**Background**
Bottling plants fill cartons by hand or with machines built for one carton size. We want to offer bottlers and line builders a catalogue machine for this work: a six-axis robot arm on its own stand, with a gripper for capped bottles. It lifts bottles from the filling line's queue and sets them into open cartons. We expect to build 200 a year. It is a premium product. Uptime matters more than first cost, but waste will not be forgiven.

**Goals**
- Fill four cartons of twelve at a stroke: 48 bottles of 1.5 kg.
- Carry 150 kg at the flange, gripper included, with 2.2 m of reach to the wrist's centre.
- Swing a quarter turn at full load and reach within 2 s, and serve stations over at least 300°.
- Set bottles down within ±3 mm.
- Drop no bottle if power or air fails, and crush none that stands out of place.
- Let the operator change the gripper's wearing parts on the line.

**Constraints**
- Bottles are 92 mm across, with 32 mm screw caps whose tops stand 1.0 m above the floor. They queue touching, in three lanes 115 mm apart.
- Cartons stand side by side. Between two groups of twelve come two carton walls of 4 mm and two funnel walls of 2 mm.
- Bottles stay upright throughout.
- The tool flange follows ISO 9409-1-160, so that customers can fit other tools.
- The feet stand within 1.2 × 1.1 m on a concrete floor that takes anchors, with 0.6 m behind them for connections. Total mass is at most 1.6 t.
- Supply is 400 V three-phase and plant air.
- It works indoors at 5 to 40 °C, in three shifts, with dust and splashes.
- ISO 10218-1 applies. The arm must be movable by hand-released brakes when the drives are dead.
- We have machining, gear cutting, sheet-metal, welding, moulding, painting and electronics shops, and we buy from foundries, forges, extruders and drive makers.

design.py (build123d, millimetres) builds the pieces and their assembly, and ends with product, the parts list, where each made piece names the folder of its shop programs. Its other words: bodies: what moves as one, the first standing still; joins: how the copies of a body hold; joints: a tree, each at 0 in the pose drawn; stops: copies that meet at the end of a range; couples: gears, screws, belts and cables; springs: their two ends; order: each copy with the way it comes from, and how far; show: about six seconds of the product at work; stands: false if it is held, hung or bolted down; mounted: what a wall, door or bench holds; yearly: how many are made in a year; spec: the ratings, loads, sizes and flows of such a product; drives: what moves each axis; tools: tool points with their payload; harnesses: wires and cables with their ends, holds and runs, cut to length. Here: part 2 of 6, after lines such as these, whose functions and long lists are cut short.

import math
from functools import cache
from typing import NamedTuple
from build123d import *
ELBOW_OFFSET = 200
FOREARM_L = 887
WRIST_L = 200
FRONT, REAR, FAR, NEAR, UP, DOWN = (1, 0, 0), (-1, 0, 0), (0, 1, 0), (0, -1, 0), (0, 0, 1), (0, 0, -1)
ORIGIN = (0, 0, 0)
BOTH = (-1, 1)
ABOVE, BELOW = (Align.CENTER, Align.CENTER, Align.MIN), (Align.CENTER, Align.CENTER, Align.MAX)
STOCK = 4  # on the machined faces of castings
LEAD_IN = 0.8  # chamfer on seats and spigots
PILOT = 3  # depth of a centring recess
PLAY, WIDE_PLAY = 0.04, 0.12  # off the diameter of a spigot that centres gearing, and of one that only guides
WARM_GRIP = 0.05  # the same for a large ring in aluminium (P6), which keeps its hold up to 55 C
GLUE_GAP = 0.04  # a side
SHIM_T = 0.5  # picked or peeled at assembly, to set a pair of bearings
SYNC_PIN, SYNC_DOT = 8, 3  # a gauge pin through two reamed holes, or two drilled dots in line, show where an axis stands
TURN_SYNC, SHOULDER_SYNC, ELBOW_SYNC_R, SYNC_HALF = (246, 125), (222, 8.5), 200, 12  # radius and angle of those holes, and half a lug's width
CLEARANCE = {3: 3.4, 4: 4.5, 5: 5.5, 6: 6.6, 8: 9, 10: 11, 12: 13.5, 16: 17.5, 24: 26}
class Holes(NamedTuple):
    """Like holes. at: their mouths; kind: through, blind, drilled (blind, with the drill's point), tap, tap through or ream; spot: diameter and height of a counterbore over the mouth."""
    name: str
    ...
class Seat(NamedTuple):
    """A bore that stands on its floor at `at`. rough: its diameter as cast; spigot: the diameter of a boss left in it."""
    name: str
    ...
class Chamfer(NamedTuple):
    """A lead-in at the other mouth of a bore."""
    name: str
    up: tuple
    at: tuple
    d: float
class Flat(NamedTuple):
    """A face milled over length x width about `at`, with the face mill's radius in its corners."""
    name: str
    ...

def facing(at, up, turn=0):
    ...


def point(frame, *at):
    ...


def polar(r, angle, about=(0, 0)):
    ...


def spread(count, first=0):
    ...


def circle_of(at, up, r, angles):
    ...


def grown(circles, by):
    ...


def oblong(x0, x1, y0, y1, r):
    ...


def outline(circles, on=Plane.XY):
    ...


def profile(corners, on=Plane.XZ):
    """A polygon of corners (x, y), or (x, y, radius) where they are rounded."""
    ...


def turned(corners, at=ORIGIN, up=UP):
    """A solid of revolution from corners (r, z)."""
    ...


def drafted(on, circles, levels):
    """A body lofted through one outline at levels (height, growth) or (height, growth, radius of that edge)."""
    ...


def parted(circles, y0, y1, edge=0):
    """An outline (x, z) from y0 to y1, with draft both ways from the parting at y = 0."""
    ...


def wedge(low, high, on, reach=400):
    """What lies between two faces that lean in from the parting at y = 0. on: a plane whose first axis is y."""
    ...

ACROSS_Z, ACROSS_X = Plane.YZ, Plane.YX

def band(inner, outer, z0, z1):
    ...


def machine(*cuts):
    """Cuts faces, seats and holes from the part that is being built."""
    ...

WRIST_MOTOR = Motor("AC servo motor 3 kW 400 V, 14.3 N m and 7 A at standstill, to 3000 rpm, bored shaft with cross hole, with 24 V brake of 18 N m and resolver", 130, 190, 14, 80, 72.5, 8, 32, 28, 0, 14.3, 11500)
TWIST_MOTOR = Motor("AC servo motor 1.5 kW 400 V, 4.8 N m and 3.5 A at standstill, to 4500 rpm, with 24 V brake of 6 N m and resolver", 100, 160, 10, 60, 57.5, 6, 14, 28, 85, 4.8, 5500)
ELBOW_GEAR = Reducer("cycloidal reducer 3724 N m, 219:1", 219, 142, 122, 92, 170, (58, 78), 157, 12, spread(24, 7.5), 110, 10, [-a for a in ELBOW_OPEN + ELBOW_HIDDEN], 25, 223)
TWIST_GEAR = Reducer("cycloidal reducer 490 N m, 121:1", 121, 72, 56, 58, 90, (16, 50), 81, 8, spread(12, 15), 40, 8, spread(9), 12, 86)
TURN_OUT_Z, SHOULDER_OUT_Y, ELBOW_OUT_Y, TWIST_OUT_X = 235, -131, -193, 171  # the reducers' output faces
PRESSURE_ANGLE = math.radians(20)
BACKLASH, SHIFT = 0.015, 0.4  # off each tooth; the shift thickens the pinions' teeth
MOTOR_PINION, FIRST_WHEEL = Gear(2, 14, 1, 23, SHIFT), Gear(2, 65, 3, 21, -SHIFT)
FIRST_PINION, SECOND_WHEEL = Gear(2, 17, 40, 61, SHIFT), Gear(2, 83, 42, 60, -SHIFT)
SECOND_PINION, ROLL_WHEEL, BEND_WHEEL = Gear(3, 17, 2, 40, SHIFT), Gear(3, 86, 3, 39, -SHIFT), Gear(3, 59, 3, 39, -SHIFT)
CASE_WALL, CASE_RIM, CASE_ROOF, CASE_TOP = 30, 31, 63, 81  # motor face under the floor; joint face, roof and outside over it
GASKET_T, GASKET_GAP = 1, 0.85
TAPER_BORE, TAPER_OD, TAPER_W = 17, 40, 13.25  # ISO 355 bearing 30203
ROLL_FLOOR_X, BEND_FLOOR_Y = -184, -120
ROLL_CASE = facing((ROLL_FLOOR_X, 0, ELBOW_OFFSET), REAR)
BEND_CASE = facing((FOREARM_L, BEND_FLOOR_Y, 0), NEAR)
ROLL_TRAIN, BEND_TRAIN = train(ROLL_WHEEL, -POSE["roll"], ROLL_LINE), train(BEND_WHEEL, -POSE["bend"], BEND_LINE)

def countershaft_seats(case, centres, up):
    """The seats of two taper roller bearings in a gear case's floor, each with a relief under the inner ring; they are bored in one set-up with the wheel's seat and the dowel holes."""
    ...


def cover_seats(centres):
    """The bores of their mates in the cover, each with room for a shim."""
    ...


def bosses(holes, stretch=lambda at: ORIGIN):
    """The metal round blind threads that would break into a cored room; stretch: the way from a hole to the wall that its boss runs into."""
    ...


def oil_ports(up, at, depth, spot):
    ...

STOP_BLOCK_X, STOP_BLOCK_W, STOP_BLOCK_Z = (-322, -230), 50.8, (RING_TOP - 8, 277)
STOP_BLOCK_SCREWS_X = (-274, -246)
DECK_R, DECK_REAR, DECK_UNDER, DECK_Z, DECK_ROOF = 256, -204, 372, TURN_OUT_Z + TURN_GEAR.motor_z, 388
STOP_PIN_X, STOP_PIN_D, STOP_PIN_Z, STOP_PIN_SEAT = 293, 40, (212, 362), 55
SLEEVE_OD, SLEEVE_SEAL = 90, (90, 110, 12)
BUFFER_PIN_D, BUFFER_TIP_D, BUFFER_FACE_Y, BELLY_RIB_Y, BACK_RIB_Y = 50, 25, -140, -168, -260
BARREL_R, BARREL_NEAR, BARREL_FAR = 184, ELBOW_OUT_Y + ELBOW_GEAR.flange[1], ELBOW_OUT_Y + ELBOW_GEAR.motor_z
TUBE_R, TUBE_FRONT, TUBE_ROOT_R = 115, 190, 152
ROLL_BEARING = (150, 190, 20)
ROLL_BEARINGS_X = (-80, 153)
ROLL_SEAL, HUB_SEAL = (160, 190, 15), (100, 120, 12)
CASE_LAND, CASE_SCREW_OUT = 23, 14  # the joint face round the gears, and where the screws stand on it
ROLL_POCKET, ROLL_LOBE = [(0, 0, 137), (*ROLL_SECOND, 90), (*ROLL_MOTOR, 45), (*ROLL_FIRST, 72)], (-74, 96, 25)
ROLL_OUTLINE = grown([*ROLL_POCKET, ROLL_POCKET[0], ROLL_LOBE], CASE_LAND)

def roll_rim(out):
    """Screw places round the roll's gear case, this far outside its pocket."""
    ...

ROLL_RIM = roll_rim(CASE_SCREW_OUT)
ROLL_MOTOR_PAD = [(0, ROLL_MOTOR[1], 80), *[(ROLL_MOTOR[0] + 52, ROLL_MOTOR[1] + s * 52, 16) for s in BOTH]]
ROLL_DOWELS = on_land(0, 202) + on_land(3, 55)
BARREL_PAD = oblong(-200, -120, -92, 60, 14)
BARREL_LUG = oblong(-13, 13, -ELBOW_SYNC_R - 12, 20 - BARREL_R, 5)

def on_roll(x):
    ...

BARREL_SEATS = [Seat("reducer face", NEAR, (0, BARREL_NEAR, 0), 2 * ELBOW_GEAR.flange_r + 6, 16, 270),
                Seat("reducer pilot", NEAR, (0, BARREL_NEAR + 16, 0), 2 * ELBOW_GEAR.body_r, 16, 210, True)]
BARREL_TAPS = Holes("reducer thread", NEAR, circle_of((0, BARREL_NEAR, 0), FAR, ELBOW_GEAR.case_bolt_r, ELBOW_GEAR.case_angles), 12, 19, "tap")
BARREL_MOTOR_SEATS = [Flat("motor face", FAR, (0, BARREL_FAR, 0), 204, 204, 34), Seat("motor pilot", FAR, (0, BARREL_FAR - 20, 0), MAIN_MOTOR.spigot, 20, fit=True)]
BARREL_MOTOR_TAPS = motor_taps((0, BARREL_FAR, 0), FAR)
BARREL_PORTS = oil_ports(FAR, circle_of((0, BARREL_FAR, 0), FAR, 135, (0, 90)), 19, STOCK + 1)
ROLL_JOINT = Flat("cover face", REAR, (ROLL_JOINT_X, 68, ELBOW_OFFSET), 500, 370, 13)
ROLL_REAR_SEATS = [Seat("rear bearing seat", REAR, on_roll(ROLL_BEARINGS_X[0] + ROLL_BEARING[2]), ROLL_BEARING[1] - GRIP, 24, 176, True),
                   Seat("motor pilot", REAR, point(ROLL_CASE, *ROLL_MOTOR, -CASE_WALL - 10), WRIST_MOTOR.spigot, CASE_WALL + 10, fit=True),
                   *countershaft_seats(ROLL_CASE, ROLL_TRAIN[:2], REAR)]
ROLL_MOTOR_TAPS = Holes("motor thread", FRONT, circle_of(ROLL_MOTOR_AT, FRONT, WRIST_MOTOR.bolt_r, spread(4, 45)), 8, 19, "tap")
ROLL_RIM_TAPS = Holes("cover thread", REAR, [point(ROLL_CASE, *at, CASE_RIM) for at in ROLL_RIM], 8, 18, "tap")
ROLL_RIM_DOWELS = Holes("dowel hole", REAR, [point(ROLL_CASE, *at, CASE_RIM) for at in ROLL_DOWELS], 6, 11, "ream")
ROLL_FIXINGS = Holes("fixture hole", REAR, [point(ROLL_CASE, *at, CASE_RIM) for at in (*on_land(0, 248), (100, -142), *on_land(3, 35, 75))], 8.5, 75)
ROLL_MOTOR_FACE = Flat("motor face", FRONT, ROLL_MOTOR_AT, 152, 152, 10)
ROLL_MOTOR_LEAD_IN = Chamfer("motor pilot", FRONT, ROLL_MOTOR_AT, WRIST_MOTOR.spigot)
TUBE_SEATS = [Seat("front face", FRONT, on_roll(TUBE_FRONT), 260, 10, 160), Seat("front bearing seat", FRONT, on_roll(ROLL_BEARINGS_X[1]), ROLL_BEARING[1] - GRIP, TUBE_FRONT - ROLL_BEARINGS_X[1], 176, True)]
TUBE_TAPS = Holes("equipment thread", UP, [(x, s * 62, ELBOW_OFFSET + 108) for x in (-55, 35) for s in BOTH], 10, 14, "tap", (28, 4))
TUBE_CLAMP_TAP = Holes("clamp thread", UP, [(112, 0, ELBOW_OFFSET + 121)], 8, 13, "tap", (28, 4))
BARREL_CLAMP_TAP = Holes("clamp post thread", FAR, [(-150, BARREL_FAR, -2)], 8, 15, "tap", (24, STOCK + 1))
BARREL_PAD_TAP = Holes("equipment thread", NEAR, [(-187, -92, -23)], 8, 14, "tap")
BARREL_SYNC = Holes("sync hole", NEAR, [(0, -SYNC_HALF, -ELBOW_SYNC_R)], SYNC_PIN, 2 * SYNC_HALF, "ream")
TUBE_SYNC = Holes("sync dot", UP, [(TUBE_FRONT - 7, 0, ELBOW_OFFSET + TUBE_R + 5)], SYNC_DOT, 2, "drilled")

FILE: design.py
@cache
def elbow_housing_skin():
    case = Plane(ROLL_CASE)
    with BuildPart() as skin:
        add(drafted(case, ROLL_OUTLINE, [(-50, -6), (-5, 0)]))
        extrude(outline(ROLL_OUTLINE, case.offset(-5)), CASE_RIM + 15, dir=REAR)
        extrude(outline(ROLL_MOTOR_PAD, case.offset(-50)), CASE_RIM + 60, dir=REAR)
        add(wedge(-400, ROLL_FLOOR_X + CASE_WALL + 9, ACROSS_X), mode=Mode.INTERSECT)
        add(turned([(0, -170), (TUBE_ROOT_R, -170), (TUBE_R, -100, 90), (TUBE_R, 140, 30), (TUBE_R + 5, 155, 20), (TUBE_R + 5, TUBE_FRONT + 9), (0, TUBE_FRONT + 9)], on_roll(0), FRONT))
        add(wedge(-400, TUBE_FRONT + 6, ACROSS_X), mode=Mode.INTERSECT)
        add(turned([(0, BARREL_NEAR - STOCK), (BARREL_R - 3, BARREL_NEAR - STOCK, 5), (BARREL_R, 0), (BARREL_R - 1, BARREL_FAR + STOCK, 14), (0, BARREL_FAR + STOCK)], ORIGIN, FAR))
        add([parted(BARREL_PAD, -92, 20, 6), parted(BARREL_LUG, -SYNC_HALF, SYNC_HALF)])
        for x, half, z in (*TUBE_TAPS.at[1::2], (TUBE_CLAMP_TAP.at[0][0], -3, TUBE_CLAMP_TAP.at[0][2])):
            add(parted(oblong(x - 11, x + 11, ELBOW_OFFSET + 60, z + 3, 3), -half - 11, half + 11))
    return skin.part


@cache
def elbow_housing_rooms():
    """The gear case with the spindle's bore, and the oil room of the elbow gear"""
    rear, front = ROLL_BEARINGS_X
    with BuildPart() as bore:
        add(turned([(0, -200), (118, -200), (112, -135), (103, -104), (103, rear - 4), (88, rear - 4), (88, rear + 32), (100, rear + 44, 8), (100, front - 24, 8), (88, front - 12), (88, 240), (0, 246)], on_roll(0), FRONT))
        add(drafted(Plane(ROLL_CASE), ROLL_POCKET, [(0, 0, 3), (90, 0)]))
        for circles in (ROLL_OUTLINE, ROLL_MOTOR_PAD):
            extrude(outline(grown(circles, 1), Plane(ROLL_CASE).offset(CASE_RIM + STOCK)), 70, dir=REAR)
        add(wedge(-275, 300, ACROSS_X), mode=Mode.INTERSECT)
        add(turned(band(ELBOW_GEAR.carrier_r, ELBOW_GEAR.flange_r, BARREL_NEAR, BARREL_NEAR + 29), ORIGIN, FAR), mode=Mode.SUBTRACT)
    with BuildPart() as chamber:
        add(turned([(0, -160), (134, -160), (137, BARREL_NEAR + 12), (132, BARREL_NEAR + 12), (132, -84), (169, -80, 8), (169, BARREL_FAR - 18, 12), (0, BARREL_FAR - 18)], ORIGIN, FAR))
        add(turned([(0, -200), (130, -200), (124, -132), (TUBE_R - 2, -70), (TUBE_R - 2, 200), (0, 200)], on_roll(0), FRONT), mode=Mode.SUBTRACT)
        add(bosses(BARREL_MOTOR_TAPS, lambda at: (0, 0, max(at[2], 0))) + bosses(BARREL_CLAMP_TAP, lambda at: (-30, 0, 0)), mode=Mode.SUBTRACT)
    return [bore.part, chamber.part]


def make_elbow_housing():
    with BuildPart() as housing:
        add(elbow_housing_skin())
        add(elbow_housing_rooms(), mode=Mode.SUBTRACT)
        machine(*BARREL_SEATS, BARREL_TAPS, *BARREL_MOTOR_SEATS, BARREL_MOTOR_TAPS, BARREL_PORTS, BARREL_PAD_TAP, BARREL_SYNC, TUBE_SYNC)
        machine(ROLL_JOINT, *ROLL_REAR_SEATS, ROLL_RIM_TAPS, ROLL_RIM_DOWELS, ROLL_FIXINGS, ROLL_MOTOR_FACE, ROLL_MOTOR_LEAD_IN, ROLL_MOTOR_TAPS, *TUBE_SEATS, TUBE_TAPS, TUBE_CLAMP_TAP, BARREL_CLAMP_TAP)
    return housing.part


GUIDE_D, GUIDE_BOLT_R = 146, 67
REAR_COVER_TOP = CASE_TOP + 3  # leaves 7 mm of metal behind the taper bearings
REAR_COVER_FACE = Flat("joint face", DOWN, (68, 0, CASE_RIM), 500, 370, STOCK + 1)
REAR_COVER_SEATS = [*cover_seats(ROLL_TRAIN[:2]), Seat("seal seat", DOWN, (0, 0, CASE_ROOF + HUB_SEAL[2]), HUB_SEAL[1], HUB_SEAL[2], 104, True)]
REAR_COVER_BOLTS = Holes("screw hole", UP, [(*at, CASE_RIM + 21) for at in ROLL_RIM], CLEARANCE[8], 21 + STOCK)
REAR_COVER_SCALLOPS = Holes("screw seat", UP, [(*at, REAR_COVER_TOP) for at in roll_rim(CASE_SCREW_OUT + 3.5)], 21, REAR_COVER_TOP - CASE_RIM - 21, "blind")
REAR_COVER_SLOTS = [oblong(x - 7, x + 7, -6, 78, 6) for x in (128, 153, 178)]
REAR_COVER_DOWELS = Holes("dowel hole", DOWN, [(*at, CASE_RIM) for at in ROLL_DOWELS], 6, 11, "ream")
REAR_COVER_TAPS = Holes("guide thread", UP, circle_of((0, 0, REAR_COVER_TOP), UP, GUIDE_BOLT_R, spread(3, 60)), 4, 10, "tap")
REAR_COVER_PORTS = oil_ports(UP, [(x, y, REAR_COVER_TOP - 2) for x, y in ((-88, 2), (70, 96), (-72, -85))], 20, 3)  # level, drain and filler


@cache
def rear_cover_skin():
    with BuildPart() as skin:
        add(drafted(Plane.XY, ROLL_OUTLINE, [(CASE_RIM - STOCK, 0), (REAR_COVER_TOP - 18, -1.5, 8), (REAR_COVER_TOP, -18, 8)]))
        add([drafted(Plane.XY, slot, [(REAR_COVER_TOP - 1.5, -1.5), (REAR_COVER_TOP + 1, 1)]) for slot in REAR_COVER_SLOTS], mode=Mode.SUBTRACT)
    return skin.part


@cache
def rear_cover_room():
    with BuildPart() as room:
        add(drafted(Plane.XY, ROLL_POCKET, [(0, -1), (CASE_RIM - STOCK, 0), (CASE_ROOF, -1, 2)]))
        add(turned([(0, CASE_ROOF - 12), (55, CASE_ROOF - 12), (53, REAR_COVER_TOP + 25), (0, REAR_COVER_TOP + 25)]))
    return room.part


def make_rear_cover():
    with BuildPart() as cover:
        add(rear_cover_skin())
        add(rear_cover_room(), mode=Mode.SUBTRACT)
        machine(REAR_COVER_FACE, *REAR_COVER_SEATS, REAR_COVER_BOLTS, REAR_COVER_SCALLOPS, REAR_COVER_DOWELS, REAR_COVER_TAPS, REAR_COVER_PORTS)
    return cover.part


# ---------------------------------------------------------------- wrist housing, its covers and the tilt body

WRIST_REAR, WRIST_BODY_X, WRIST_R, WRIST_WAIST = 362, 388, 112, 92
WRIST_NEAR, WRIST_FAR = BEND_FLOOR_Y - CASE_RIM, -BEND_FLOOR_Y
FORK_X, FORK_HALF, TILT_HALF = 676, 95, 91
FORK_RELIEF = [(0, 93), (11, 93), (11, 135), (-45, 135)]  # room for the flange and the air feed-through at full bend
NECK_FLANGE_R, NECK_BOLT_R, NECK_PILOT, NECK_ANGLES, NECK_DOWEL = 100, 90, 150, spread(12, 15), 8
TILT_BEARING, TILT_PASSAGE = (100, 140, 20), 130  # the seat and the k5 journal take 0.044 of its clearance of 0.053 to 0.084
TRUNNION_BOLT_R, TRUNNION_BORE = 38, 52
# Outlines are drawn about the wrist's centre.
WRIST_BACK = WRIST_BODY_X - FOREARM_L
WRIST_UPPER = [(-240, WRIST_R - 200, 200), (-372, WRIST_WAIST + 200, -200), (WRIST_BACK + 32, WRIST_WAIST - 32, 32)]
WRIST_OUTLINE = [(0, 0, WRIST_R), *WRIST_UPPER, *[(x, -z, r) for x, z, r in WRIST_UPPER[::-1]]]
WRIST_RIM, WRIST_BEVEL = 16, 5
MOTOR_BAY = oblong(WRIST_BODY_X + 22, FORK_X - 12, -70, 70, 14)
BEND_MOTOR_AT = point(BEND_CASE, *BEND_TRAIN[2][:2], -CASE_WALL)


def wrist_rim(inset, angles, along):
    """Screw places round the wrist's outline, about its centre."""
    straight = [(x, s * ((WRIST_R if x > -300 else WRIST_WAIST) - inset)) for x in along for s in BOTH]
    return [*[polar(WRIST_R - inset, a) for a in angles], *straight, (WRIST_BACK + inset, 0)]


GEAR_RIM, GEAR_SCALLOPS = (wrist_rim(inset, (-60, -20, 20, 60), (-28, -138, -236, -372, -450)) for inset in (8.5, 4.5))
CABLE_RIM = wrist_rim(WRIST_BEVEL + 8, (-45, 45), (-90, -236, -440))
GEAR_DOWELS = [(-84, WRIST_R - 8), (-410, 8 - WRIST_WAIST)]

WRIST_GEAR_FACE = Flat("gear cover face", NEAR, (694, WRIST_NEAR, 0), 680, 250, STOCK + 1)
WRIST_GEAR_SEATS = [Seat("tilt bearing seat", NEAR, point(BEND_CASE, 0, 0, -TILT_BEARING[2]), TILT_BEARING[1] - WARM_GRIP, TILT_BEARING[2], fit=True),
                    Seat("hub passage", NEAR, (FOREARM_L, 1 - FORK_HALF, 0), TILT_PASSAGE, 7),
                    Seat("motor pilot", NEAR, point(BEND_CASE, *BEND_TRAIN[2][:2], -CASE_WALL - 6), WRIST_MOTOR.spigot, CASE_WALL + 6, fit=True),
                    *countershaft_seats(BEND_CASE, BEND_TRAIN[:2], NEAR)]
WRIST_MOTOR_TAPS = Holes("motor thread", FAR, circle_of(BEND_MOTOR_AT, FAR, WRIST_MOTOR.bolt_r, spread(4, 45)), 8, 19, "tap")
WRIST_MOTOR_LEAD_IN = Chamfer("motor pilot", FAR, BEND_MOTOR_AT, WRIST_MOTOR.spigot)
WRIST_GEAR_TAPS = Holes("cover thread", NEAR, [point(BEND_CASE, *at, CASE_RIM) for at in GEAR_RIM], 6, 14, "tap")
WRIST_DOWELS = Holes("dowel hole", NEAR, [point(BEND_CASE, *at, CASE_RIM) for at in GEAR_DOWELS], 6, 11, "ream")
CABLE_SIDE = facing((FOREARM_L, WRIST_FAR, 0), FAR)
WRIST_CABLE_FACE = Flat("cable cover face", FAR, (694, WRIST_FAR, 0), 680, 250, STOCK + 1)
WRIST_CABLE_SEATS = [Seat("tilt bearing seat", FAR, point(CABLE_SIDE, 0, 0, -TILT_BEARING[2]), TILT_BEARING[1] - WARM_GRIP, TILT_BEARING[2], fit=True),
                     Seat("trunnion passage", FAR, (FOREARM_L, FORK_HALF - 1, 0), TILT_PASSAGE, 7)]
WRIST_MOTOR_LAND = Seat("motor land", FAR, BEND_MOTOR_AT, 112, STOCK + 1, 70)
WRIST_SCREW_LANDS = Holes("screw land", FAR, circle_of(tuple(Vector(BEND_MOTOR_AT) + Vector(FAR) * STOCK), FAR, WRIST_MOTOR.bolt_r, spread(4, 45)), 32, STOCK, "blind")
WRIST_CABLE_TAPS = Holes("cover thread", FAR, [point(CABLE_SIDE, *at, 0) for at in CABLE_RIM], 6, 14, "tap")
WRIST_CLAMP_TAP = Holes("clamp post thread", FAR, [(432, BEND_MOTOR_AT[1] - 3, 0)], 8, 18, "tap", (24, 4))
WRIST_CLIP_TAP = Holes("clip thread", FAR, [(684, WRIST_FAR, -12)], 5, 13, "tap")
WRIST_NECK_SEATS = [Seat("neck face", REAR, (WRIST_REAR, 0, 0), 220, 10, 110), Seat("neck pilot", REAR, (WRIST_REAR + PILOT + 1, 0, 0), NECK_PILOT, PILOT + 1, 116, True)]
WRIST_NECK_TAPS = Holes("neck thread", REAR, circle_of((WRIST_REAR, 0, 0), FRONT, NECK_BOLT_R, NECK_ANGLES), 10, 22, "tap")
WRIST_NECK_DOWEL = Holes("dowel hole", REAR, [(WRIST_REAR, NECK_BOLT_R, 0)], NECK_DOWEL, 11, "ream")
WRIST_SYNC = Holes("sync dot", FRONT, [(FOREARM_L + WRIST_R, FORK_HALF + 6, 0)], SYNC_DOT, 4, "drilled")
WRIST_DRAIN = Holes("oil drain", REAR, [(WRIST_BODY_X - 1, WRIST_NEAR + 17, 35)], 16, 20, "tap through", fine=1.5)


@cache
def wrist_housing_skin():
    middle = Plane.XZ.shift_origin((FOREARM_L, 0, 0))
    with BuildPart() as skin:
        add(drafted(middle, WRIST_OUTLINE, [(-WRIST_FAR - STOCK, -WRIST_BEVEL), (-85, 1, 60), (0, 3.5), (STOCK - WRIST_NEAR, 0)]))
        add(turned([(0, WRIST_REAR - 8), (NECK_FLANGE_R + 2, WRIST_REAR - 8), (NECK_FLANGE_R + 2, 410, 30), (80, 470), (0, 470)], ORIGIN, FRONT))
        add(wedge(WRIST_REAR - 6, 1200, ACROSS_X), mode=Mode.INTERSECT)
        add(drafted(middle, WRIST_OUTLINE, [(-BEND_FLOOR_Y, -WRIST_RIM - 0.5, 2), (10 - WRIST_NEAR, 0.5 - WRIST_RIM)]), mode=Mode.SUBTRACT)
    return skin.part


@cache
def wrist_housing_rooms():
    """The motor's bay with the cable way from the neck, and the gap of the fork"""
    floor = -BEND_MOTOR_AT[1] + 2
    with BuildPart() as bay:
        add(drafted(Plane.XZ, MOTOR_BAY, [(-160, -2), (-WRIST_FAR, 0), (floor, 0)]))
        add(turned([(0, 310), (60, 314), (60, 430), (0, 430)], ORIGIN, FRONT))
        add(turned(band(0, WRIST_MOTOR_LAND.d / 2 - 3, -3, STOCK), BEND_MOTOR_AT, FAR), mode=Mode.SUBTRACT)
        add([turned(band(0, WRIST_SCREW_LANDS.d / 2 - 3, -3 - STOCK, 0), at, FAR) for at in WRIST_SCREW_LANDS.at], mode=Mode.SUBTRACT)
    with BuildPart() as gap:
        extrude(outline(oblong(FORK_X, 1100, -FORK_HALF, FORK_HALF, 16)), 200, both=True)
        add(parted(oblong(600, 1040, -160, 160, 20), -120, 120), mode=Mode.INTERSECT)
        add(wedge(FORK_X, 1200, ACROSS_X), mode=Mode.INTERSECT)
        add([parted([(FORK_X + x, s * z, 9) for x, z in FORK_RELIEF[::s]], -60, 60) for s in BOTH])
    return [bay.part, gap.part]


def make_wrist_housing():
    with BuildPart() as housing:
        add(wrist_housing_skin())
        add(wrist_housing_rooms(), mode=Mode.SUBTRACT)
        machine(WRIST_GEAR_FACE, *WRIST_GEAR_SEATS, WRIST_GEAR_TAPS, WRIST_DOWELS)
        machine(WRIST_CABLE_FACE, *WRIST_CABLE_SEATS, WRIST_MOTOR_LAND, WRIST_MOTOR_LEAD_IN, WRIST_SCREW_LANDS, WRIST_CABLE_TAPS, *WRIST_NECK_SEATS, WRIST_NECK_TAPS, WRIST_NECK_DOWEL)
        machine(WRIST_MOTOR_TAPS, WRIST_CLAMP_TAP, WRIST_CLIP_TAP, WRIST_SYNC, WRIST_DRAIN)
    return housing.part


GEAR_COVER_EAVES = CASE_RIM + 30
GEAR_COVER_ROOF = [(-125, 0), (125, 0), (125, GEAR_COVER_EAVES), (32, CASE_TOP), (-32, CASE_TOP), (-125, GEAR_COVER_EAVES)]
GEAR_COVER_SLOPE = [(-520, CASE_RIM + 24), (-300, CASE_TOP + 1), (-300, CASE_TOP + 20), (-520, CASE_TOP + 20)]
GEAR_COVER_RIBS = [oblong(-480, -182, -20, 20, 6), oblong(-24, 96, -20, 20, 6)]
GEAR_COVER_POCKET = [(0, 0, 96), (BEND_TRAIN[0][0], 0, 96), (-400, 0, 62), (BEND_TRAIN[0][0], 0, 96)]
GEAR_COVER_FACE = Flat("joint face", DOWN, (-193, 0, CASE_RIM), 680, 250, STOCK + 1)
GEAR_COVER_SEATS = cover_seats(BEND_TRAIN[:2])
GEAR_COVER_BOLTS = Holes("screw hole", UP, [(*at, CASE_RIM + 19) for at in GEAR_RIM], CLEARANCE[6], 19 + STOCK)
GEAR_COVER_SCALLOPS = Holes("screw seat", UP, [(*at, CASE_TOP) for at in GEAR_SCALLOPS], 20, CASE_TOP - CASE_RIM - 19, "blind")
GEAR_COVER_DOWELS = Holes("dowel hole", DOWN, [(*at, CASE_RIM) for at in GEAR_DOWELS], 6, 11, "ream")
GEAR_COVER_PORTS = oil_ports(UP, [(-398, 42, CASE_TOP - 10), (-54, -68, CASE_TOP - 5)], 20, 4)


@cache
def gear_cover_skin():
    with BuildPart() as skin:
        add(drafted(Plane.XY, WRIST_OUTLINE, [(CASE_RIM - STOCK, 0), (CASE_RIM + 24, -1, 20), (CASE_TOP + 2, -16)]))
        extrude(profile(GEAR_COVER_ROOF, Plane.YZ), 600, both=True, mode=Mode.INTERSECT)
        extrude(profile(GEAR_COVER_SLOPE), 150, both=True, mode=Mode.SUBTRACT)
        for rib in GEAR_COVER_RIBS:
            add(drafted(Plane.XY, rib, [(CASE_RIM + 20, 2), (CASE_TOP + 4, 0, 2)]))
        extrude(profile([(x, z + 4) for x, z in GEAR_COVER_SLOPE]), 150, both=True, mode=Mode.SUBTRACT)
        for at in GEAR_COVER_PORTS.at:
            add(turned([(0, -14), (18, -14), (16, 1.5), (0, 1.5)], at))
    return skin.part


@cache
def gear_cover_room():
    with BuildPart() as room:
        add(drafted(Plane.XY, GEAR_COVER_POCKET, [(0, 0), (CASE_RIM - STOCK, 1), (BEND_WHEEL.z1 + 3, 0), (BEND_WHEEL.z1 + 9, -6), (CASE_ROOF, -6.5, 2)]))
        extrude(profile([(x, z - 14) for x, z in GEAR_COVER_SLOPE]), 150, both=True, mode=Mode.SUBTRACT)
    return room.part


def make_gear_cover():
    with BuildPart() as cover:
        add(gear_cover_skin())
        add(gear_cover_room(), mode=Mode.SUBTRACT)
        machine(GEAR_COVER_FACE, *GEAR_COVER_SEATS, GEAR_COVER_BOLTS, GEAR_COVER_SCALLOPS, GEAR_COVER_DOWELS, GEAR_COVER_PORTS)
    return cover.part


CABLE_COVER_H, CABLE_COVER_WALL = 54, 5
CABLE_COVER_DOME = [(0, 0, 88), (-410, 0, 64)]
CABLE_COVER_FACE = Flat("joint face", DOWN, (-193, 0, 0), 680, 250, STOCK + 1)
CABLE_COVER_HOSE_WAY = Holes("hose way", UP, [(0, 0, CABLE_COVER_H)], 32, CABLE_COVER_WALL)
CABLE_COVER_BOLTS = Holes("screw hole", UP, [(*at, 8) for at in CABLE_RIM], CLEARANCE[6], 8 + STOCK, spot=(12, 3))


@cache
def cable_cover_skin():
    with BuildPart() as skin:
        add(drafted(Plane.XY, WRIST_OUTLINE, [(-STOCK, -WRIST_BEVEL + 0.5), (9, -WRIST_BEVEL, 2)]))
        add(drafted(Plane.XY, CABLE_COVER_DOME, [(5, 2), (CABLE_COVER_H, -10, 20)]))
    return skin.part


@cache
def cable_cover_room():
    return drafted(Plane.XY, grown(CABLE_COVER_DOME, -CABLE_COVER_WALL), [(-30, 2), (-STOCK, 3.5), (CABLE_COVER_H - CABLE_COVER_WALL, -9, 15)])


def make_cable_cover():
    with BuildPart() as cover:
        add(cable_cover_skin())
        add(cable_cover_room(), mode=Mode.SUBTRACT)
        machine(CABLE_COVER_FACE, CABLE_COVER_BOLTS, CABLE_COVER_HOSE_WAY)
    return cover.part


TILT_FRONT, TILT_REAR, TILT_R, TILT_BORE, TILT_CAP_R = 88, -92, 90, 140, 82
CAP_BOLT_R, CAP_ANGLES = 74, spread(8, 22.5)
TILT_SIDE_SEATS = [[Seat("side face", up, (0, up[1] * TILT_HALF, 0), 180, STOCK + 1), Seat("hub pilot", up, (0, up[1] * (TILT_HALF - PILOT), 0), TILT_BEARING[0], PILOT, fit=True)] for up in (NEAR, FAR)]
TILT_CABLE_WAY = Seat("cable way", FAR, (0, 58, 0), TRUNNION_BORE, TILT_HALF - PILOT - 58)
TILT_WHEEL_TAPS = Holes("wheel thread", NEAR, circle_of((0, PILOT - TILT_HALF, 0), NEAR, TRUNNION_BOLT_R, spread(10)), 10, 36, "tap through")
TILT_TRUNNION_TAPS = Holes("trunnion thread", FAR, circle_of((0, TILT_HALF - PILOT, 0), FAR, TRUNNION_BOLT_R, spread(6)), 8, 34, "tap through")
TILT_FRONT_SEATS = [Seat("front face", FRONT, (TILT_FRONT, 0, 0), 200, 10, 120), Seat("plate pilot", FRONT, (TILT_FRONT - PILOT - 1, 0, 0), TILT_BORE + 2, PILOT + 1, 132, True)]
TILT_FRONT_TAPS = Holes("reducer thread", FRONT, circle_of((TILT_FRONT, 0, 0), REAR, TWIST_GEAR.case_bolt_r, TWIST_GEAR.case_angles), 8, 16, "tap")
TILT_REAR_FACE = Seat("cap face", REAR, (TILT_REAR, 0, 0), 190, 10, 110)
TILT_CAP_TAPS = Holes("cap thread", REAR, circle_of((TILT_REAR, 0, 0), REAR, CAP_BOLT_R, CAP_ANGLES), 5, 10, "tap")


@cache
def tilt_body_skin():
    with BuildPart() as skin:
        add(turned([(0, TILT_REAR - 7), (TILT_CAP_R, TILT_REAR - 7), (TILT_CAP_R, 30, 30), (TILT_R, 55, 30), (TILT_R, TILT_FRONT + 7), (0, TILT_FRONT + 7)], ORIGIN, FRONT))
        add(wedge(TILT_REAR - 5.5, TILT_FRONT + 5.5, ACROSS_X), mode=Mode.INTERSECT)
        add(turned([(0, -TILT_HALF - STOCK), (60, -TILT_HALF - STOCK), (66, 0), (60, TILT_HALF + STOCK), (0, TILT_HALF + STOCK)], ORIGIN, FAR))
    return skin.part


@cache
def tilt_body_room():
    return turned([(0, -140), (64, -136), (64, -84), (68, -76), (71, -68), (71, 60), (68, 66), (68, 136), (0, 140)], ORIGIN, FRONT)


def make_tilt_body():
    with BuildPart() as body:
        add(tilt_body_skin())
        add(tilt_body_room(), mode=Mode.SUBTRACT)
        machine(*TILT_SIDE_SEATS[0], *TILT_SIDE_SEATS[1], TILT_CABLE_WAY, TILT_WHEEL_TAPS, TILT_TRUNNION_TAPS, *TILT_FRONT_SEATS, TILT_FRONT_TAPS, TILT_REAR_FACE, TILT_CAP_TAPS)
    return body.part


# ---------------------------------------------------------------- stops of turn and shoulder, and the cable sleeve

STOP_BLOCK_BOLTS = Holes("screw hole", UP, [(x, 0, STOP_BLOCK_Z[1] - 20) for x in STOP_BLOCK_SCREWS_X], CLEARANCE[16], STOP_BLOCK_Z[1] - STOP_BLOCK_Z[0] - 20, spot=(26, 20))
# The turn's pin is soft and its plain shank stands deep in the turret: in an overrun it bends, takes up the arm's energy, and is renewed.
# The stud beyond the shank only keeps it from dropping out
STOP_PIN_L, STOP_PIN_R, STOP_STUD = STOP_PIN_Z[1] + STOP_PIN_SEAT - STOP_PIN_Z[0], (STOP_PIN_D - PLAY) / 2, (4, 20)
STOP_PIN = [(0, -STOP_PIN_L), (STOP_PIN_R - 3, -STOP_PIN_L), (STOP_PIN_R, 3 - STOP_PIN_L), (STOP_PIN_R, -1), (STOP_PIN_R - 1, 0), (6.5, 0), (6.5, STOP_STUD[0]),
            (8, STOP_STUD[0]), (8, STOP_STUD[1] - 1.5), (6.5, STOP_STUD[1]), (0, STOP_STUD[1])]
STOP_PIN_HOLE = Holes("tommy hole", FAR, [(0, STOP_PIN_D / 2, 20 - STOP_PIN_L)], 8, STOP_PIN_D)
SLEEVE_BORE, SLEEVE_H = 82.55, 188
CABLE_SLEEVE = [(SLEEVE_BORE / 2 + 1, 0), (SLEEVE_OD / 2 - 1, 0), (SLEEVE_OD / 2 - GLUE_GAP, 2), (SLEEVE_OD / 2 - GLUE_GAP, SLEEVE_H - 3),
                (SLEEVE_OD / 2 - 1, SLEEVE_H), (SLEEVE_BORE / 2 + 1, SLEEVE_H), (SLEEVE_BORE / 2, SLEEVE_H - 1), (SLEEVE_BORE / 2, 1)]
# Two pins on the lower arm meet the cheek with their buffers just beyond either end of the shoulder's range
BUFFER_D, BUFFER_Z, BUFFER_COLLAR_R = 100, (28, 108), 30
BUFFER_SHANK_R, BUFFER_TIP_R, BUFFER_TIP_Z = BUFFER_PIN_D / 2 - GLUE_GAP, BUFFER_TIP_D / 2 - 0.1, BACK_RIB_Y - BUFFER_FACE_Y
BUFFER_PIN = [(0, BUFFER_TIP_Z - 17), (BUFFER_TIP_R - 1.5, BUFFER_TIP_Z - 17), (BUFFER_TIP_R, BUFFER_TIP_Z - 15), (BUFFER_TIP_R, BUFFER_TIP_Z + 4), (16, BUFFER_TIP_Z + 12), (BUFFER_SHANK_R, -32),
              (BUFFER_SHANK_R, 0), (BUFFER_COLLAR_R, 0), (BUFFER_COLLAR_R, BUFFER_Z[0]), (BUFFER_SHANK_R, BUFFER_Z[0]), (BUFFER_SHANK_R, BUFFER_Z[1] - 2), (BUFFER_SHANK_R - 2, BUFFER_Z[1]), (0, BUFFER_Z[1])]


def lathed(corners, *holes):
    with BuildPart() as piece:
        revolve(profile(corners), Axis.Z)
        machine(*holes)
    return piece.part


def make_stop_block():
    (x0, x1), (z0, z1) = STOP_BLOCK_X, STOP_BLOCK_Z
    with BuildPart() as block:
        with Locations(((x0 + x1) / 2, 0, z0)):
            Box(x1 - x0, STOP_BLOCK_W, z1 - z0, align=ABOVE)
        machine(STOP_BLOCK_BOLTS)
    return block.part


def make_stop_pin():
    return lathed(STOP_PIN, STOP_PIN_HOLE)


def make_buffer_pin():
    return lathed(BUFFER_PIN)


def make_cable_sleeve():
    return lathed(CABLE_SLEEVE)


# ---------------------------------------------------------------- roll tube, along z as it lies along the arm

# Sleeve, spindle and neck are three pieces because the lathe takes 300 mm
SPINDLE_BORE, SPINDLE_PILOT, SPINDLE_BOLT_R, SPINDLE_ANGLES = 101.6, 110, 63, spread(12)
SPINDLE_REAR, SPINDLE_FLANGE, SPINDLE_FRONT = ROLL_BEARINGS_X[0] - SHIM_T, TUBE_FRONT + 12, 216
SPINDLE_WAIST_R, SPINDLE_WAIST = 61, (ROLL_BEARINGS_X[0] + 32, ROLL_BEARINGS_X[1] - 3)
WHEEL_SLEEVE_REAR = ROLL_FLOOR_X - ROLL_WHEEL.z0
NECK_OD, NECK_BORE, NECK_FLANGE_T = 160, 139.7, 16
JOURNAL_R, SHOULDER_R = ROLL_BEARING[0] / 2 + 0.02, ROLL_SEAL[0] / 2
SPINDLE_SHOULDER = ROLL_BEARINGS_X[1] + ROLL_BEARING[2]

SPINDLE = [(SPINDLE_PILOT / 2 + 0.5, SPINDLE_REAR), (JOURNAL_R - 1, SPINDLE_REAR), (JOURNAL_R, SPINDLE_REAR + 1), (JOURNAL_R, SPINDLE_WAIST[0]),
           (SPINDLE_WAIST_R, SPINDLE_WAIST[0]), (SPINDLE_WAIST_R, SPINDLE_WAIST[1]), (JOURNAL_R, SPINDLE_WAIST[1]), (JOURNAL_R, SPINDLE_SHOULDER), (SHOULDER_R - 1, SPINDLE_SHOULDER),
           (SHOULDER_R, SPINDLE_SHOULDER + 2), (SHOULDER_R, SPINDLE_FLANGE), (NECK_FLANGE_R - 1, SPINDLE_FLANGE), (NECK_FLANGE_R, SPINDLE_FLANGE + 1), (NECK_FLANGE_R, SPINDLE_FRONT - 1),
           (NECK_FLANGE_R - 1, SPINDLE_FRONT), (NECK_PILOT / 2 + 0.5, SPINDLE_FRONT), (NECK_PILOT / 2, SPINDLE_FRONT - 0.5), (NECK_PILOT / 2, SPINDLE_FRONT - PILOT - 1),
           (SPINDLE_BORE / 2, SPINDLE_FRONT - PILOT - 1), (SPINDLE_BORE / 2, SPINDLE_REAR + PILOT + 1), (SPINDLE_PILOT / 2, SPINDLE_REAR + PILOT + 1), (SPINDLE_PILOT / 2, SPINDLE_REAR + 0.5)]
SPINDLE_TAPS = Holes("wheel thread", DOWN, circle_of((0, 0, SPINDLE_REAR), UP, SPINDLE_BOLT_R, SPINDLE_ANGLES), 10, 22, "tap")
SPINDLE_BOLTS = Holes("screw hole", DOWN, circle_of((0, 0, SPINDLE_FLANGE), UP, NECK_BOLT_R, SPINDLE_ANGLES[1:]), CLEARANCE[10], SPINDLE_FRONT - SPINDLE_FLANGE)
SPINDLE_DOWEL = Holes("dowel hole", UP, [(NECK_BOLT_R, 0, SPINDLE_FRONT)], NECK_DOWEL, SPINDLE_FRONT - SPINDLE_FLANGE + 1, "ream")
SPINDLE_SYNC = Holes("sync dot", FAR, [(0, NECK_FLANGE_R, SPINDLE_FLANGE + 5)], SYNC_DOT, 1.5, "drilled")

def spigot_end(bore, pilot, z, out):
    """Corners of a centring spigot on the face at z, from the bore outward."""
    r, tip = (pilot - (PLAY if pilot == SPINDLE_PILOT else WIDE_PLAY)) / 2, z + out * PILOT
    return [(bore / 2, tip), (r - 0.5, tip), (r, tip - out * 0.5), (r, z)]


WHEEL_SLEEVE = [*spigot_end(SPINDLE_BORE, SPINDLE_PILOT, WHEEL_SLEEVE_REAR, -1), (72, WHEEL_SLEEVE_REAR), (73, WHEEL_SLEEVE_REAR + 1), (73, SPINDLE_REAR - 14), (SHOULDER_R, SPINDLE_REAR - 14),
                (SHOULDER_R, SPINDLE_REAR - 0.5), (SHOULDER_R - 0.5, SPINDLE_REAR), *spigot_end(SPINDLE_BORE, SPINDLE_PILOT, SPINDLE_REAR, 1)[::-1]]
WHEEL_SLEEVE_BOLTS = Holes("screw hole", UP, SPINDLE_TAPS.at, CLEARANCE[10], SPINDLE_REAR - WHEEL_SLEEVE_REAR)
NECK_WAIST = (SPINDLE_FRONT + NECK_FLANGE_T, WRIST_REAR - NECK_FLANGE_T)
NECK = [*spigot_end(NECK_BORE, NECK_PILOT, SPINDLE_FRONT, -1), (NECK_FLANGE_R - 1, SPINDLE_FRONT), (NECK_FLANGE_R, SPINDLE_FRONT + 1), (NECK_FLANGE_R, NECK_WAIST[0]), (NECK_OD / 2, NECK_WAIST[0]),
        (NECK_OD / 2, NECK_WAIST[1]), (NECK_FLANGE_R, NECK_WAIST[1]), (NECK_FLANGE_R, WRIST_REAR - 1), (NECK_FLANGE_R - 1, WRIST_REAR), *spigot_end(NECK_BORE, NECK_PILOT, WRIST_REAR, 1)[::-1]]
NECK_BOLTS = Holes("screw hole", DOWN, circle_of((0, 0, NECK_WAIST[1]), UP, NECK_BOLT_R, NECK_ANGLES), CLEARANCE[10], NECK_FLANGE_T)
NECK_ACCESS = Holes("hole for the driver", DOWN, [(x, y, SPINDLE_FRONT) for x, y, _ in NECK_BOLTS.at], 12, NECK_FLANGE_T)
NECK_TAPS = Holes("spindle thread", DOWN, [(x, y, SPINDLE_FRONT) for x, y, _ in SPINDLE_BOLTS.at], 10, NECK_FLANGE_T, "tap through")
NECK_DOWELS = [Holes("dowel hole", up, [(NECK_BOLT_R, 0, z)], NECK_DOWEL, 11, "ream") for up, z in ((DOWN, SPINDLE_FRONT), (UP, WRIST_REAR))]
GUIDE_TOP = REAR_COVER_TOP + 5
GUIDE_END, GUIDE_WEB, CONDUIT_D = REAR_COVER_TOP - 26, 8, 19
CABLE_GUIDE = [(15, GUIDE_END), (41, GUIDE_END), (42, GUIDE_END + 1), (42, REAR_COVER_TOP - 3), (52, REAR_COVER_TOP - 3), (52, REAR_COVER_TOP), (GUIDE_D / 2, REAR_COVER_TOP), (GUIDE_D / 2, GUIDE_TOP - 1), (GUIDE_D / 2 - 1, GUIDE_TOP),
               (54, GUIDE_TOP), (43, GUIDE_TOP - 3), (38, GUIDE_TOP - 11), (38, GUIDE_END + GUIDE_WEB), (15, GUIDE_END + GUIDE_WEB)]
# Plugs and hoses pass the web's wide opening; the wires then slip sideways into the seat, which grips the end of their conduit
GUIDE_WAY, GUIDE_SEAT = (Seat(name, UP, (x, 0, GUIDE_END - 0.3), d, GUIDE_WEB + 0.3) for name, x, d in (("hose way", 9, 54), ("conduit seat", -25, CONDUIT_D)))
GUIDE_BOLTS = Holes("screw hole", UP, [(x, y, GUIDE_TOP) for x, y, _ in REAR_COVER_TAPS.at], CLEARANCE[4], GUIDE_TOP - REAR_COVER_TOP)


def make_roll_spindle():
    return lathed(SPINDLE, SPINDLE_TAPS, SPINDLE_BOLTS, SPINDLE_DOWEL, SPINDLE_SYNC)


def make_wheel_sleeve():
    return lathed(WHEEL_SLEEVE, WHEEL_SLEEVE_BOLTS)


def make_neck():
    return lathed(NECK, NECK_BOLTS, NECK_ACCESS, NECK_TAPS, *NECK_DOWELS)


def make_cable_guide():
    return lathed(CABLE_GUIDE, GUIDE_WAY, GUIDE_SEAT, GUIDE_BOLTS)


# ---------------------------------------------------------------- spur gears of roll and bend

WHEEL_SEAT, PRESS = 28, 0.07  # the wheels are shrunk on, over their keys
PINION_SHANK, CROSS_PIN, CROSS_PIN_IN = 20, (5, 30), 10  # the shank slides into the motor's shaft, and is pinned this far from its end
KEY_W, KEY_H, KEY_L, KEY_DEPTH = 8, 7, 14, 4  # DIN 6885 A
KEYWAY_TO = WHEEL_SEAT / 2 + 3.3
SEAT_R, STUB_R, ABUTMENT_R = (WHEEL_SEAT + PRESS) / 2, TAPER_BORE / 2 + 0.008, 11.5
HUB_R, TILT_JOURNAL_R, HUB_END = HUB_SEAL[0] / 2, TILT_BEARING[0] / 2 + 0.006, TILT_HALF - PILOT + BEND_FLOOR_Y
ROLL_WHEEL_BORE = 88.9
TILT_SPIGOT_R = (TILT_BEARING[0] - PLAY) / 2
TILT_HUB = [(TILT_SPIGOT_R - 0.5, HUB_END), (TILT_SPIGOT_R, HUB_END + 0.5), (TILT_SPIGOT_R, -TILT_BEARING[2] - 2), (TILT_JOURNAL_R, -TILT_BEARING[2] - 1)]


def rim(gear):
    return [(gear.tip, gear.z0), (gear.tip, gear.z1)]


def stub(z, out):
    """Corners of a journal for a taper roller bearing, from the axis to its shoulder at z."""
    end = z + out * (TAPER_W - 1)
    return [(0, end), (STUB_R - 0.5, end), (STUB_R, end - out * 0.5), (STUB_R, z), (ABUTMENT_R, z)]


PINION_SHOULDER = WRIST_MOTOR.out - CASE_WALL
SHANK_R = PINION_SHANK / 2 - 0.01
PINION_PIN_HOLE = Holes("pin hole", FRONT, [(PINION_SHANK / 2, 0, PINION_SHOULDER - CROSS_PIN_IN)], CROSS_PIN[0], PINION_SHANK, "ream")
MOTOR_PINION_BLANK = [(0, PINION_SHOULDER - 28), (SHANK_R - 0.5, PINION_SHOULDER - 28), (SHANK_R, PINION_SHOULDER - 27), (SHANK_R, PINION_SHOULDER),
                      (12, PINION_SHOULDER), (12, MOTOR_PINION.z0), *rim(MOTOR_PINION), (0, MOTOR_PINION.z1)]
FIRST_SHAFT_BLANK = [*stub(0, -1), (SEAT_R, FIRST_WHEEL.z0), (SEAT_R, FIRST_WHEEL.z1), (14.4, FIRST_WHEEL.z1), (14.4, FIRST_PINION.z0), *rim(FIRST_PINION), (ABUTMENT_R, FIRST_PINION.z1), *stub(CASE_ROOF, 1)[::-1]]
SECOND_SHAFT_BLANK = [*stub(0, -1), (ABUTMENT_R, SECOND_PINION.z0), *rim(SECOND_PINION), (17, SECOND_PINION.z1), (17, SECOND_WHEEL.z0), (SEAT_R, SECOND_WHEEL.z0), (SEAT_R, SECOND_WHEEL.z1), *stub(CASE_ROOF, 1)[::-1]]
ROLL_WHEEL_BLANK = [(SPINDLE_PILOT / 2, ROLL_WHEEL.z0), *rim(ROLL_WHEEL), (HUB_R, ROLL_WHEEL.z1), (HUB_R, CASE_TOP - 6), (HUB_R - 1, CASE_TOP - 4), (ROLL_WHEEL_BORE / 2, CASE_TOP - 4),
                    (ROLL_WHEEL_BORE / 2, ROLL_WHEEL.z0 + PILOT + 1), (SPINDLE_PILOT / 2, ROLL_WHEEL.z0 + PILOT + 1)]
BEND_WHEEL_BLANK = [(0, HUB_END), *TILT_HUB, (TILT_JOURNAL_R, 0), (TILT_JOURNAL_R + 4, 0), (TILT_JOURNAL_R + 4, BEND_WHEEL.z0), *rim(BEND_WHEEL), (0, BEND_WHEEL.z1)]
ROLL_WHEEL_BOLTS = Holes("screw hole", UP, circle_of((0, 0, ROLL_WHEEL.z1 - 11), UP, SPINDLE_BOLT_R, SPINDLE_ANGLES), CLEARANCE[10], ROLL_WHEEL.z1 - 11 - ROLL_WHEEL.z0, spot=(17.5, 11))
BEND_WHEEL_BOLTS = Holes("screw hole", UP, circle_of((0, 0, BEND_WHEEL.z1 - 11), UP, TRUNNION_BOLT_R, spread(10)), CLEARANCE[10], BEND_WHEEL.z1 - 11 - HUB_END, spot=(17.5, 11))
ROLL_WHEEL_HOLES = Holes("lightening hole", UP, circle_of((0, 0, ROLL_WHEEL.z1), UP, 94, spread(12, 15)), 36, ROLL_WHEEL.z1 - ROLL_WHEEL.z0)
BEND_WHEEL_HOLES = Holes("lightening hole", UP, circle_of((0, 0, BEND_WHEEL.z1), UP, 65, spread(14)), 18, BEND_WHEEL.z1 - BEND_WHEEL.z0)


def wheel_blank(gear):
    r = WHEEL_SEAT / 2
    return [(r + 0.3, gear.z0), *rim(gear), (r + 0.3, gear.z1), (r, gear.z1 - 0.3), (r, gear.z0 + 0.3)]


def half_tooth(gear, r):
    """Half the angle that an involute tooth of 20 degrees takes up at this radius."""
    thickness = gear.module * (math.pi / 2 + 2 * gear.shift * math.tan(PRESSURE_ANGLE)) - BACKLASH
    roll = math.acos(min(gear.base / r, 1))
    return math.degrees(thickness / (2 * gear.r) + math.tan(PRESSURE_ANGLE) - PRESSURE_ANGLE - math.tan(roll) + roll)


def teeth(gear):
    """The outline of the teeth, one of them on +x."""
    root, start = gear.root, max(gear.base, gear.root)
    flank = [(r, half_tooth(gear, r)) for r in (start + (gear.tip - start) * (k / 4) ** 1.5 for k in range(5))]
    foot, step = flank[0][1], 360 / gear.teeth
    with BuildLine() as tooth:
        for hand in BOTH:
            Spline(*[polar(r, hand * half) for r, half in flank])
            if start > root:
                Line(polar(root, hand * foot), polar(start, hand * foot))
        ThreePointArc(*[polar(gear.tip, k * flank[-1][1]) for k in (-1, 0, 1)])
        ThreePointArc(*[polar(root, a) for a in (foot, step / 2, step - foot)])
    with BuildSketch(Plane.XY.offset(gear.z0)) as sketch:
        make_face([edge.rotate(Axis.Z, a) for a in spread(gear.teeth) for edge in tooth.edges()])
    return sketch.sketch


def geared(blank, gear, *holes, keyseat=None, keyway=False):
    with BuildPart() as piece:
        revolve(profile([(gear.root - 0.05 if r == gear.tip else r, z) for r, z in blank]), Axis.Z)
        with BuildPart():
            extrude(teeth(gear), gear.z1 - gear.z0, dir=UP)
            Cylinder(gear.root - 0.1, 4 * CASE_TOP, mode=Mode.SUBTRACT)
        machine(*holes)
        if keyseat:
            with BuildSketch(Plane.YZ.offset(WHEEL_SEAT / 2 - KEY_DEPTH)), Locations((0, (keyseat.z0 + keyseat.z1) / 2)):
                SlotOverall(KEY_L, KEY_W, rotation=90)
            extrude(amount=KEY_H, mode=Mode.SUBTRACT)
        if keyway:
            Box(KEYWAY_TO, KEY_W, 4 * CASE_TOP, align=(Align.MIN, Align.CENTER, Align.CENTER), mode=Mode.SUBTRACT)
    return piece.part


def make_motor_pinion():
    return geared(MOTOR_PINION_BLANK, MOTOR_PINION, PINION_PIN_HOLE)


def make_first_shaft():
    return geared(FIRST_SHAFT_BLANK, FIRST_PINION, keyseat=FIRST_WHEEL)


def make_second_shaft():
    return geared(SECOND_SHAFT_BLANK, SECOND_PINION, keyseat=SECOND_WHEEL)


def make_first_wheel():
    return geared(wheel_blank(FIRST_WHEEL), FIRST_WHEEL, keyway=True)


def make_second_wheel():
    return geared(wheel_blank(SECOND_WHEEL), SECOND_WHEEL, keyway=True)


def make_roll_wheel():
    return geared(ROLL_WHEEL_BLANK, ROLL_WHEEL, ROLL_WHEEL_BOLTS, ROLL_WHEEL_HOLES)


def make_bend_wheel():
    return geared(BEND_WHEEL_BLANK, BEND_WHEEL, BEND_WHEEL_BOLTS, BEND_WHEEL_HOLES)


def make_cable_gasket():
    with BuildPart() as sheet:
        with BuildSketch():
            add(outline(grown(WRIST_OUTLINE, -WRIST_BEVEL - 0.5)))
            add(outline(CABLE_COVER_DOME), mode=Mode.SUBTRACT)
            with Locations(*CABLE_RIM):
                Circle(CABLE_COVER_BOLTS.d / 2, mode=Mode.SUBTRACT)
        extrude(amount=GASKET_T, dir=UP)
    return sheet.part


# ---------------------------------------------------------------- trunnion, motor plate and tool flange

# A slit rubber bush in the trunnion grips the twist motor's wires, so that the bend axis doesn't work them at their plugs
WIRE_BUSH_R, WIRE_BUSH_Z, WIRE_BUSH_HOLE, WIRE_BUSH_SLIT = 27.5, (-12, 2), 7.5, 1
WIRE_BUSH_INSIDE = [(WIRE_BUSH_HOLE / 2 + 3, WIRE_BUSH_Z[1]), (WIRE_BUSH_HOLE / 2 + 0.1, WIRE_BUSH_Z[1] - 5, 6), (WIRE_BUSH_HOLE / 2, WIRE_BUSH_Z[0])]
WIRE_BUSH = [*WIRE_BUSH_INSIDE, (WIRE_BUSH_R + 0.4, WIRE_BUSH_Z[0]), (WIRE_BUSH_R + 0.25, WIRE_BUSH_Z[1])]
TRUNNION = [(TRUNNION_BORE / 2 + 1, HUB_END), *TILT_HUB, (TILT_JOURNAL_R, SHIM_T), (TILT_JOURNAL_R + 4, SHIM_T), (TILT_JOURNAL_R + 4, 3), (TILT_JOURNAL_R + 3, 4),
            (WIRE_BUSH_R + 1.5, 4), (WIRE_BUSH_R, WIRE_BUSH_Z[1]), (WIRE_BUSH_R, WIRE_BUSH_Z[0]), (TRUNNION_BORE / 2, WIRE_BUSH_Z[0]), (TRUNNION_BORE / 2, HUB_END + 1)]
TRUNNION_BOLTS = Holes("screw hole", UP, circle_of((0, 0, -5), UP, TRUNNION_BOLT_R, spread(6)), CLEARANCE[8], -5 - HUB_END, spot=(14, 9))
PLATE_REAR, PLATE_FRONT = TWIST_OUT_X - TWIST_GEAR.motor_z, TWIST_OUT_X - TWIST_GEAR.flange[1]
MOTOR_PLATE = [*spigot_end(TWIST_MOTOR.spigot + 1.6, TILT_BORE + 2, TILT_FRONT, -1), (TILT_R - 0.5, TILT_FRONT), (TILT_R, TILT_FRONT + 0.5), (TILT_R, PLATE_FRONT - 0.5), (TILT_R - 0.5, PLATE_FRONT),
               (TWIST_GEAR.body_r + LEAD_IN, PLATE_FRONT), (TWIST_GEAR.body_r, PLATE_FRONT - LEAD_IN), (TWIST_GEAR.body_r, PLATE_FRONT - 9), (65, PLATE_FRONT - 9), (65, PLATE_REAR + 13),
               (TWIST_MOTOR.spigot / 2, PLATE_REAR + 13), (TWIST_MOTOR.spigot / 2, PLATE_REAR + LEAD_IN)]
MOTOR_PLATE_HOLES = [Holes("screw hole", UP, circle_of((0, 0, PLATE_FRONT), UP, TWIST_GEAR.case_bolt_r, TWIST_GEAR.case_angles), CLEARANCE[8], PLATE_FRONT - TILT_FRONT),
                     Holes("motor thread", DOWN, circle_of((0, 0, PLATE_REAR), UP, TWIST_MOTOR.bolt_r, spread(4, 45)), 6, 8, "tap")]
GREASE_PORTS = [Holes("grease port", up, [(0, up[1] * TILT_R, PLATE_REAR + 20)], 10, 26, "tap through", fine=1) for up in (NEAR, FAR)]  # in and out
PLATE_SYNC = Holes("sync dot", FRONT, [(TILT_R, 0, PLATE_FRONT - 4)], SYNC_DOT, 1.5, "drilled")

# Tool flange to ISO 9409-1-160-11-M12
FLANGE_R, FLANGE_T, FLANGE_HUB_R, FLANGE_RECESS, FLANGE_RECESS_H, FLANGE_BOLT_R, FLANGE_DOWEL = 100, 16, 70, 100, 8, 80, 12
FLANGE_REAR = TWIST_OUT_X - PILOT
TOOL_FLANGE = [(TWIST_GEAR.carrier_r + 0.5, FLANGE_REAR), (FLANGE_HUB_R - 1, FLANGE_REAR), (FLANGE_HUB_R, FLANGE_REAR + 1), (FLANGE_HUB_R, WRIST_L - FLANGE_T), (FLANGE_R - 2, WRIST_L - FLANGE_T),
               (FLANGE_R, WRIST_L - FLANGE_T + 2), (FLANGE_R, WRIST_L - 1), (FLANGE_R - 1, WRIST_L), (FLANGE_RECESS / 2 + LEAD_IN, WRIST_L), (FLANGE_RECESS / 2, WRIST_L - LEAD_IN),
               (FLANGE_RECESS / 2, WRIST_L - FLANGE_RECESS_H), (0, WRIST_L - FLANGE_RECESS_H), (0, TWIST_OUT_X), (TWIST_GEAR.carrier_r, TWIST_OUT_X), (TWIST_GEAR.carrier_r, FLANGE_REAR + 0.5)]
FLANGE_BOLTS = Holes("screw hole", UP, circle_of((0, 0, TWIST_OUT_X + 12), UP, TWIST_GEAR.out_bolt_r, TWIST_GEAR.out_angles), CLEARANCE[8], 12, spot=(14, 9))
FLANGE_TAPS = Holes("tool thread", UP, circle_of((0, 0, WRIST_L), UP, FLANGE_BOLT_R, spread(12)[1:]), 12, FLANGE_T, "tap through")
FLANGE_DOWEL_HOLE = Holes("dowel hole", UP, [(FLANGE_BOLT_R, 0, WRIST_L)], FLANGE_DOWEL, 11, "ream")
FLANGE_CARRIER_DOWEL = Holes("carrier dowel hole", UP, [(-TWIST_GEAR.out_bolt_r, 0, WRIST_L - FLANGE_RECESS_H)], 6, WRIST_L - FLANGE_RECESS_H - TWIST_OUT_X + 1, "ream")
FLANGE_SYNC = Holes("sync hole", (*polar(1, 45), 0), [(*polar(FLANGE_R, 45), WRIST_L - 7)], 5, 8, "ream")  # it meets the hole in the torque arm
CAP_T = 3.04
CAP_BOLTS = Holes("screw hole", UP, circle_of((0, 0, CAP_T), UP, CAP_BOLT_R, CAP_ANGLES), CLEARANCE[5], CAP_T)


def make_trunnion():
    return lathed(TRUNNION, TRUNNION_BOLTS)


def make_wire_bush():
    with BuildPart() as bush:
        revolve(profile(WIRE_BUSH), Axis.Z)
        Box(TRUNNION_BORE, WIRE_BUSH_SLIT, TRUNNION_BORE, align=(Align.MIN, Align.CENTER, Align.CENTER), mode=Mode.SUBTRACT)
    return bush.part


def make_motor_plate():
    return lathed(MOTOR_PLATE, *MOTOR_PLATE_HOLES, *GREASE_PORTS, PLATE_SYNC)


def make_tool_flange():
    return lathed(TOOL_FLANGE, FLANGE_BOLTS, FLANGE_TAPS, FLANGE_DOWEL_HOLE, FLANGE_CARRIER_DOWEL, FLANGE_SYNC)


def make_tilt_cap():
    return lathed(band(0, TILT_CAP_R, 0, CAP_T), CAP_BOLTS)


def make_cap_gasket():
    return lathed(band(CAP_BOLT_R - 7, CAP_BOLT_R + 7, 0, GASKET_T), CAP_BOLTS)


# ---------------------------------------------------------------- board housing and boards

BOARD_BOX_X, BOARD_BOX_Y, BOARD_BOX_TOP, BOARD_BOX_WALL = (-70, 190), (130, 250), 628, 7
BOARD_BOX_MIDDLE = (sum(BOARD_BOX_X) / 2, (DECK_Z + BOARD_BOX_TOP) / 2)
BOARD_BOX_SEAMS = [oblong(-58, 178, 607, 611, 1.5), oblong(48, 52, 430, 556, 1.5), oblong(99, 103, 430, 604, 1.5)]
BOARD_T, STANDOFF_H, LID_STANDOFF_H, LID_T = 1.6, 10, 15, 3.04
LID_SEAL_T, LID_GAP = 1.5, 1  # the sunk buttons are pressed through foam that is bonded to the lid; washers under the lid set its squeeze
MEASURE_BOARD, BRAKE_BOARD, BOARD_MARGIN = (170, 90), (170, 70), 5
CELL_HOLDER = (14, 33)
CELL_HOLDER_PEGS = Holes("holder peg", UP, [(CELL_HOLDER[0] + x, CELL_HOLDER[1] + y, BOARD_T) for x, y in ((2.75, 6), (49.25, -6))], 2.65, BOARD_T)
BUTTONS = [(22 * (k - 3), 19) for k in range(7)]  # the enabling button, and one for each brake
BRAKE_HEADERS = [(-24, -26), (13, -26)]
HEADER_PEGS = Holes("header peg", UP, [(x + peg, y - 4.3, BOARD_T) for (x, y), pegs in zip(BRAKE_HEADERS, ((3,), (2.1, 12.9))) for peg in pegs], 3, BOARD_T)
BOARD_WALL_Y = BOARD_BOX_Y[0] + 10
MEASURE_FRAME = facing((BOARD_BOX_MIDDLE[0], BOARD_WALL_Y + STANDOFF_H, 488), FAR)
BRAKE_FRAME = facing((BOARD_BOX_MIDDLE[0], BOARD_BOX_Y[1] + LID_GAP - LID_STANDOFF_H - BOARD_T, 477), FAR)
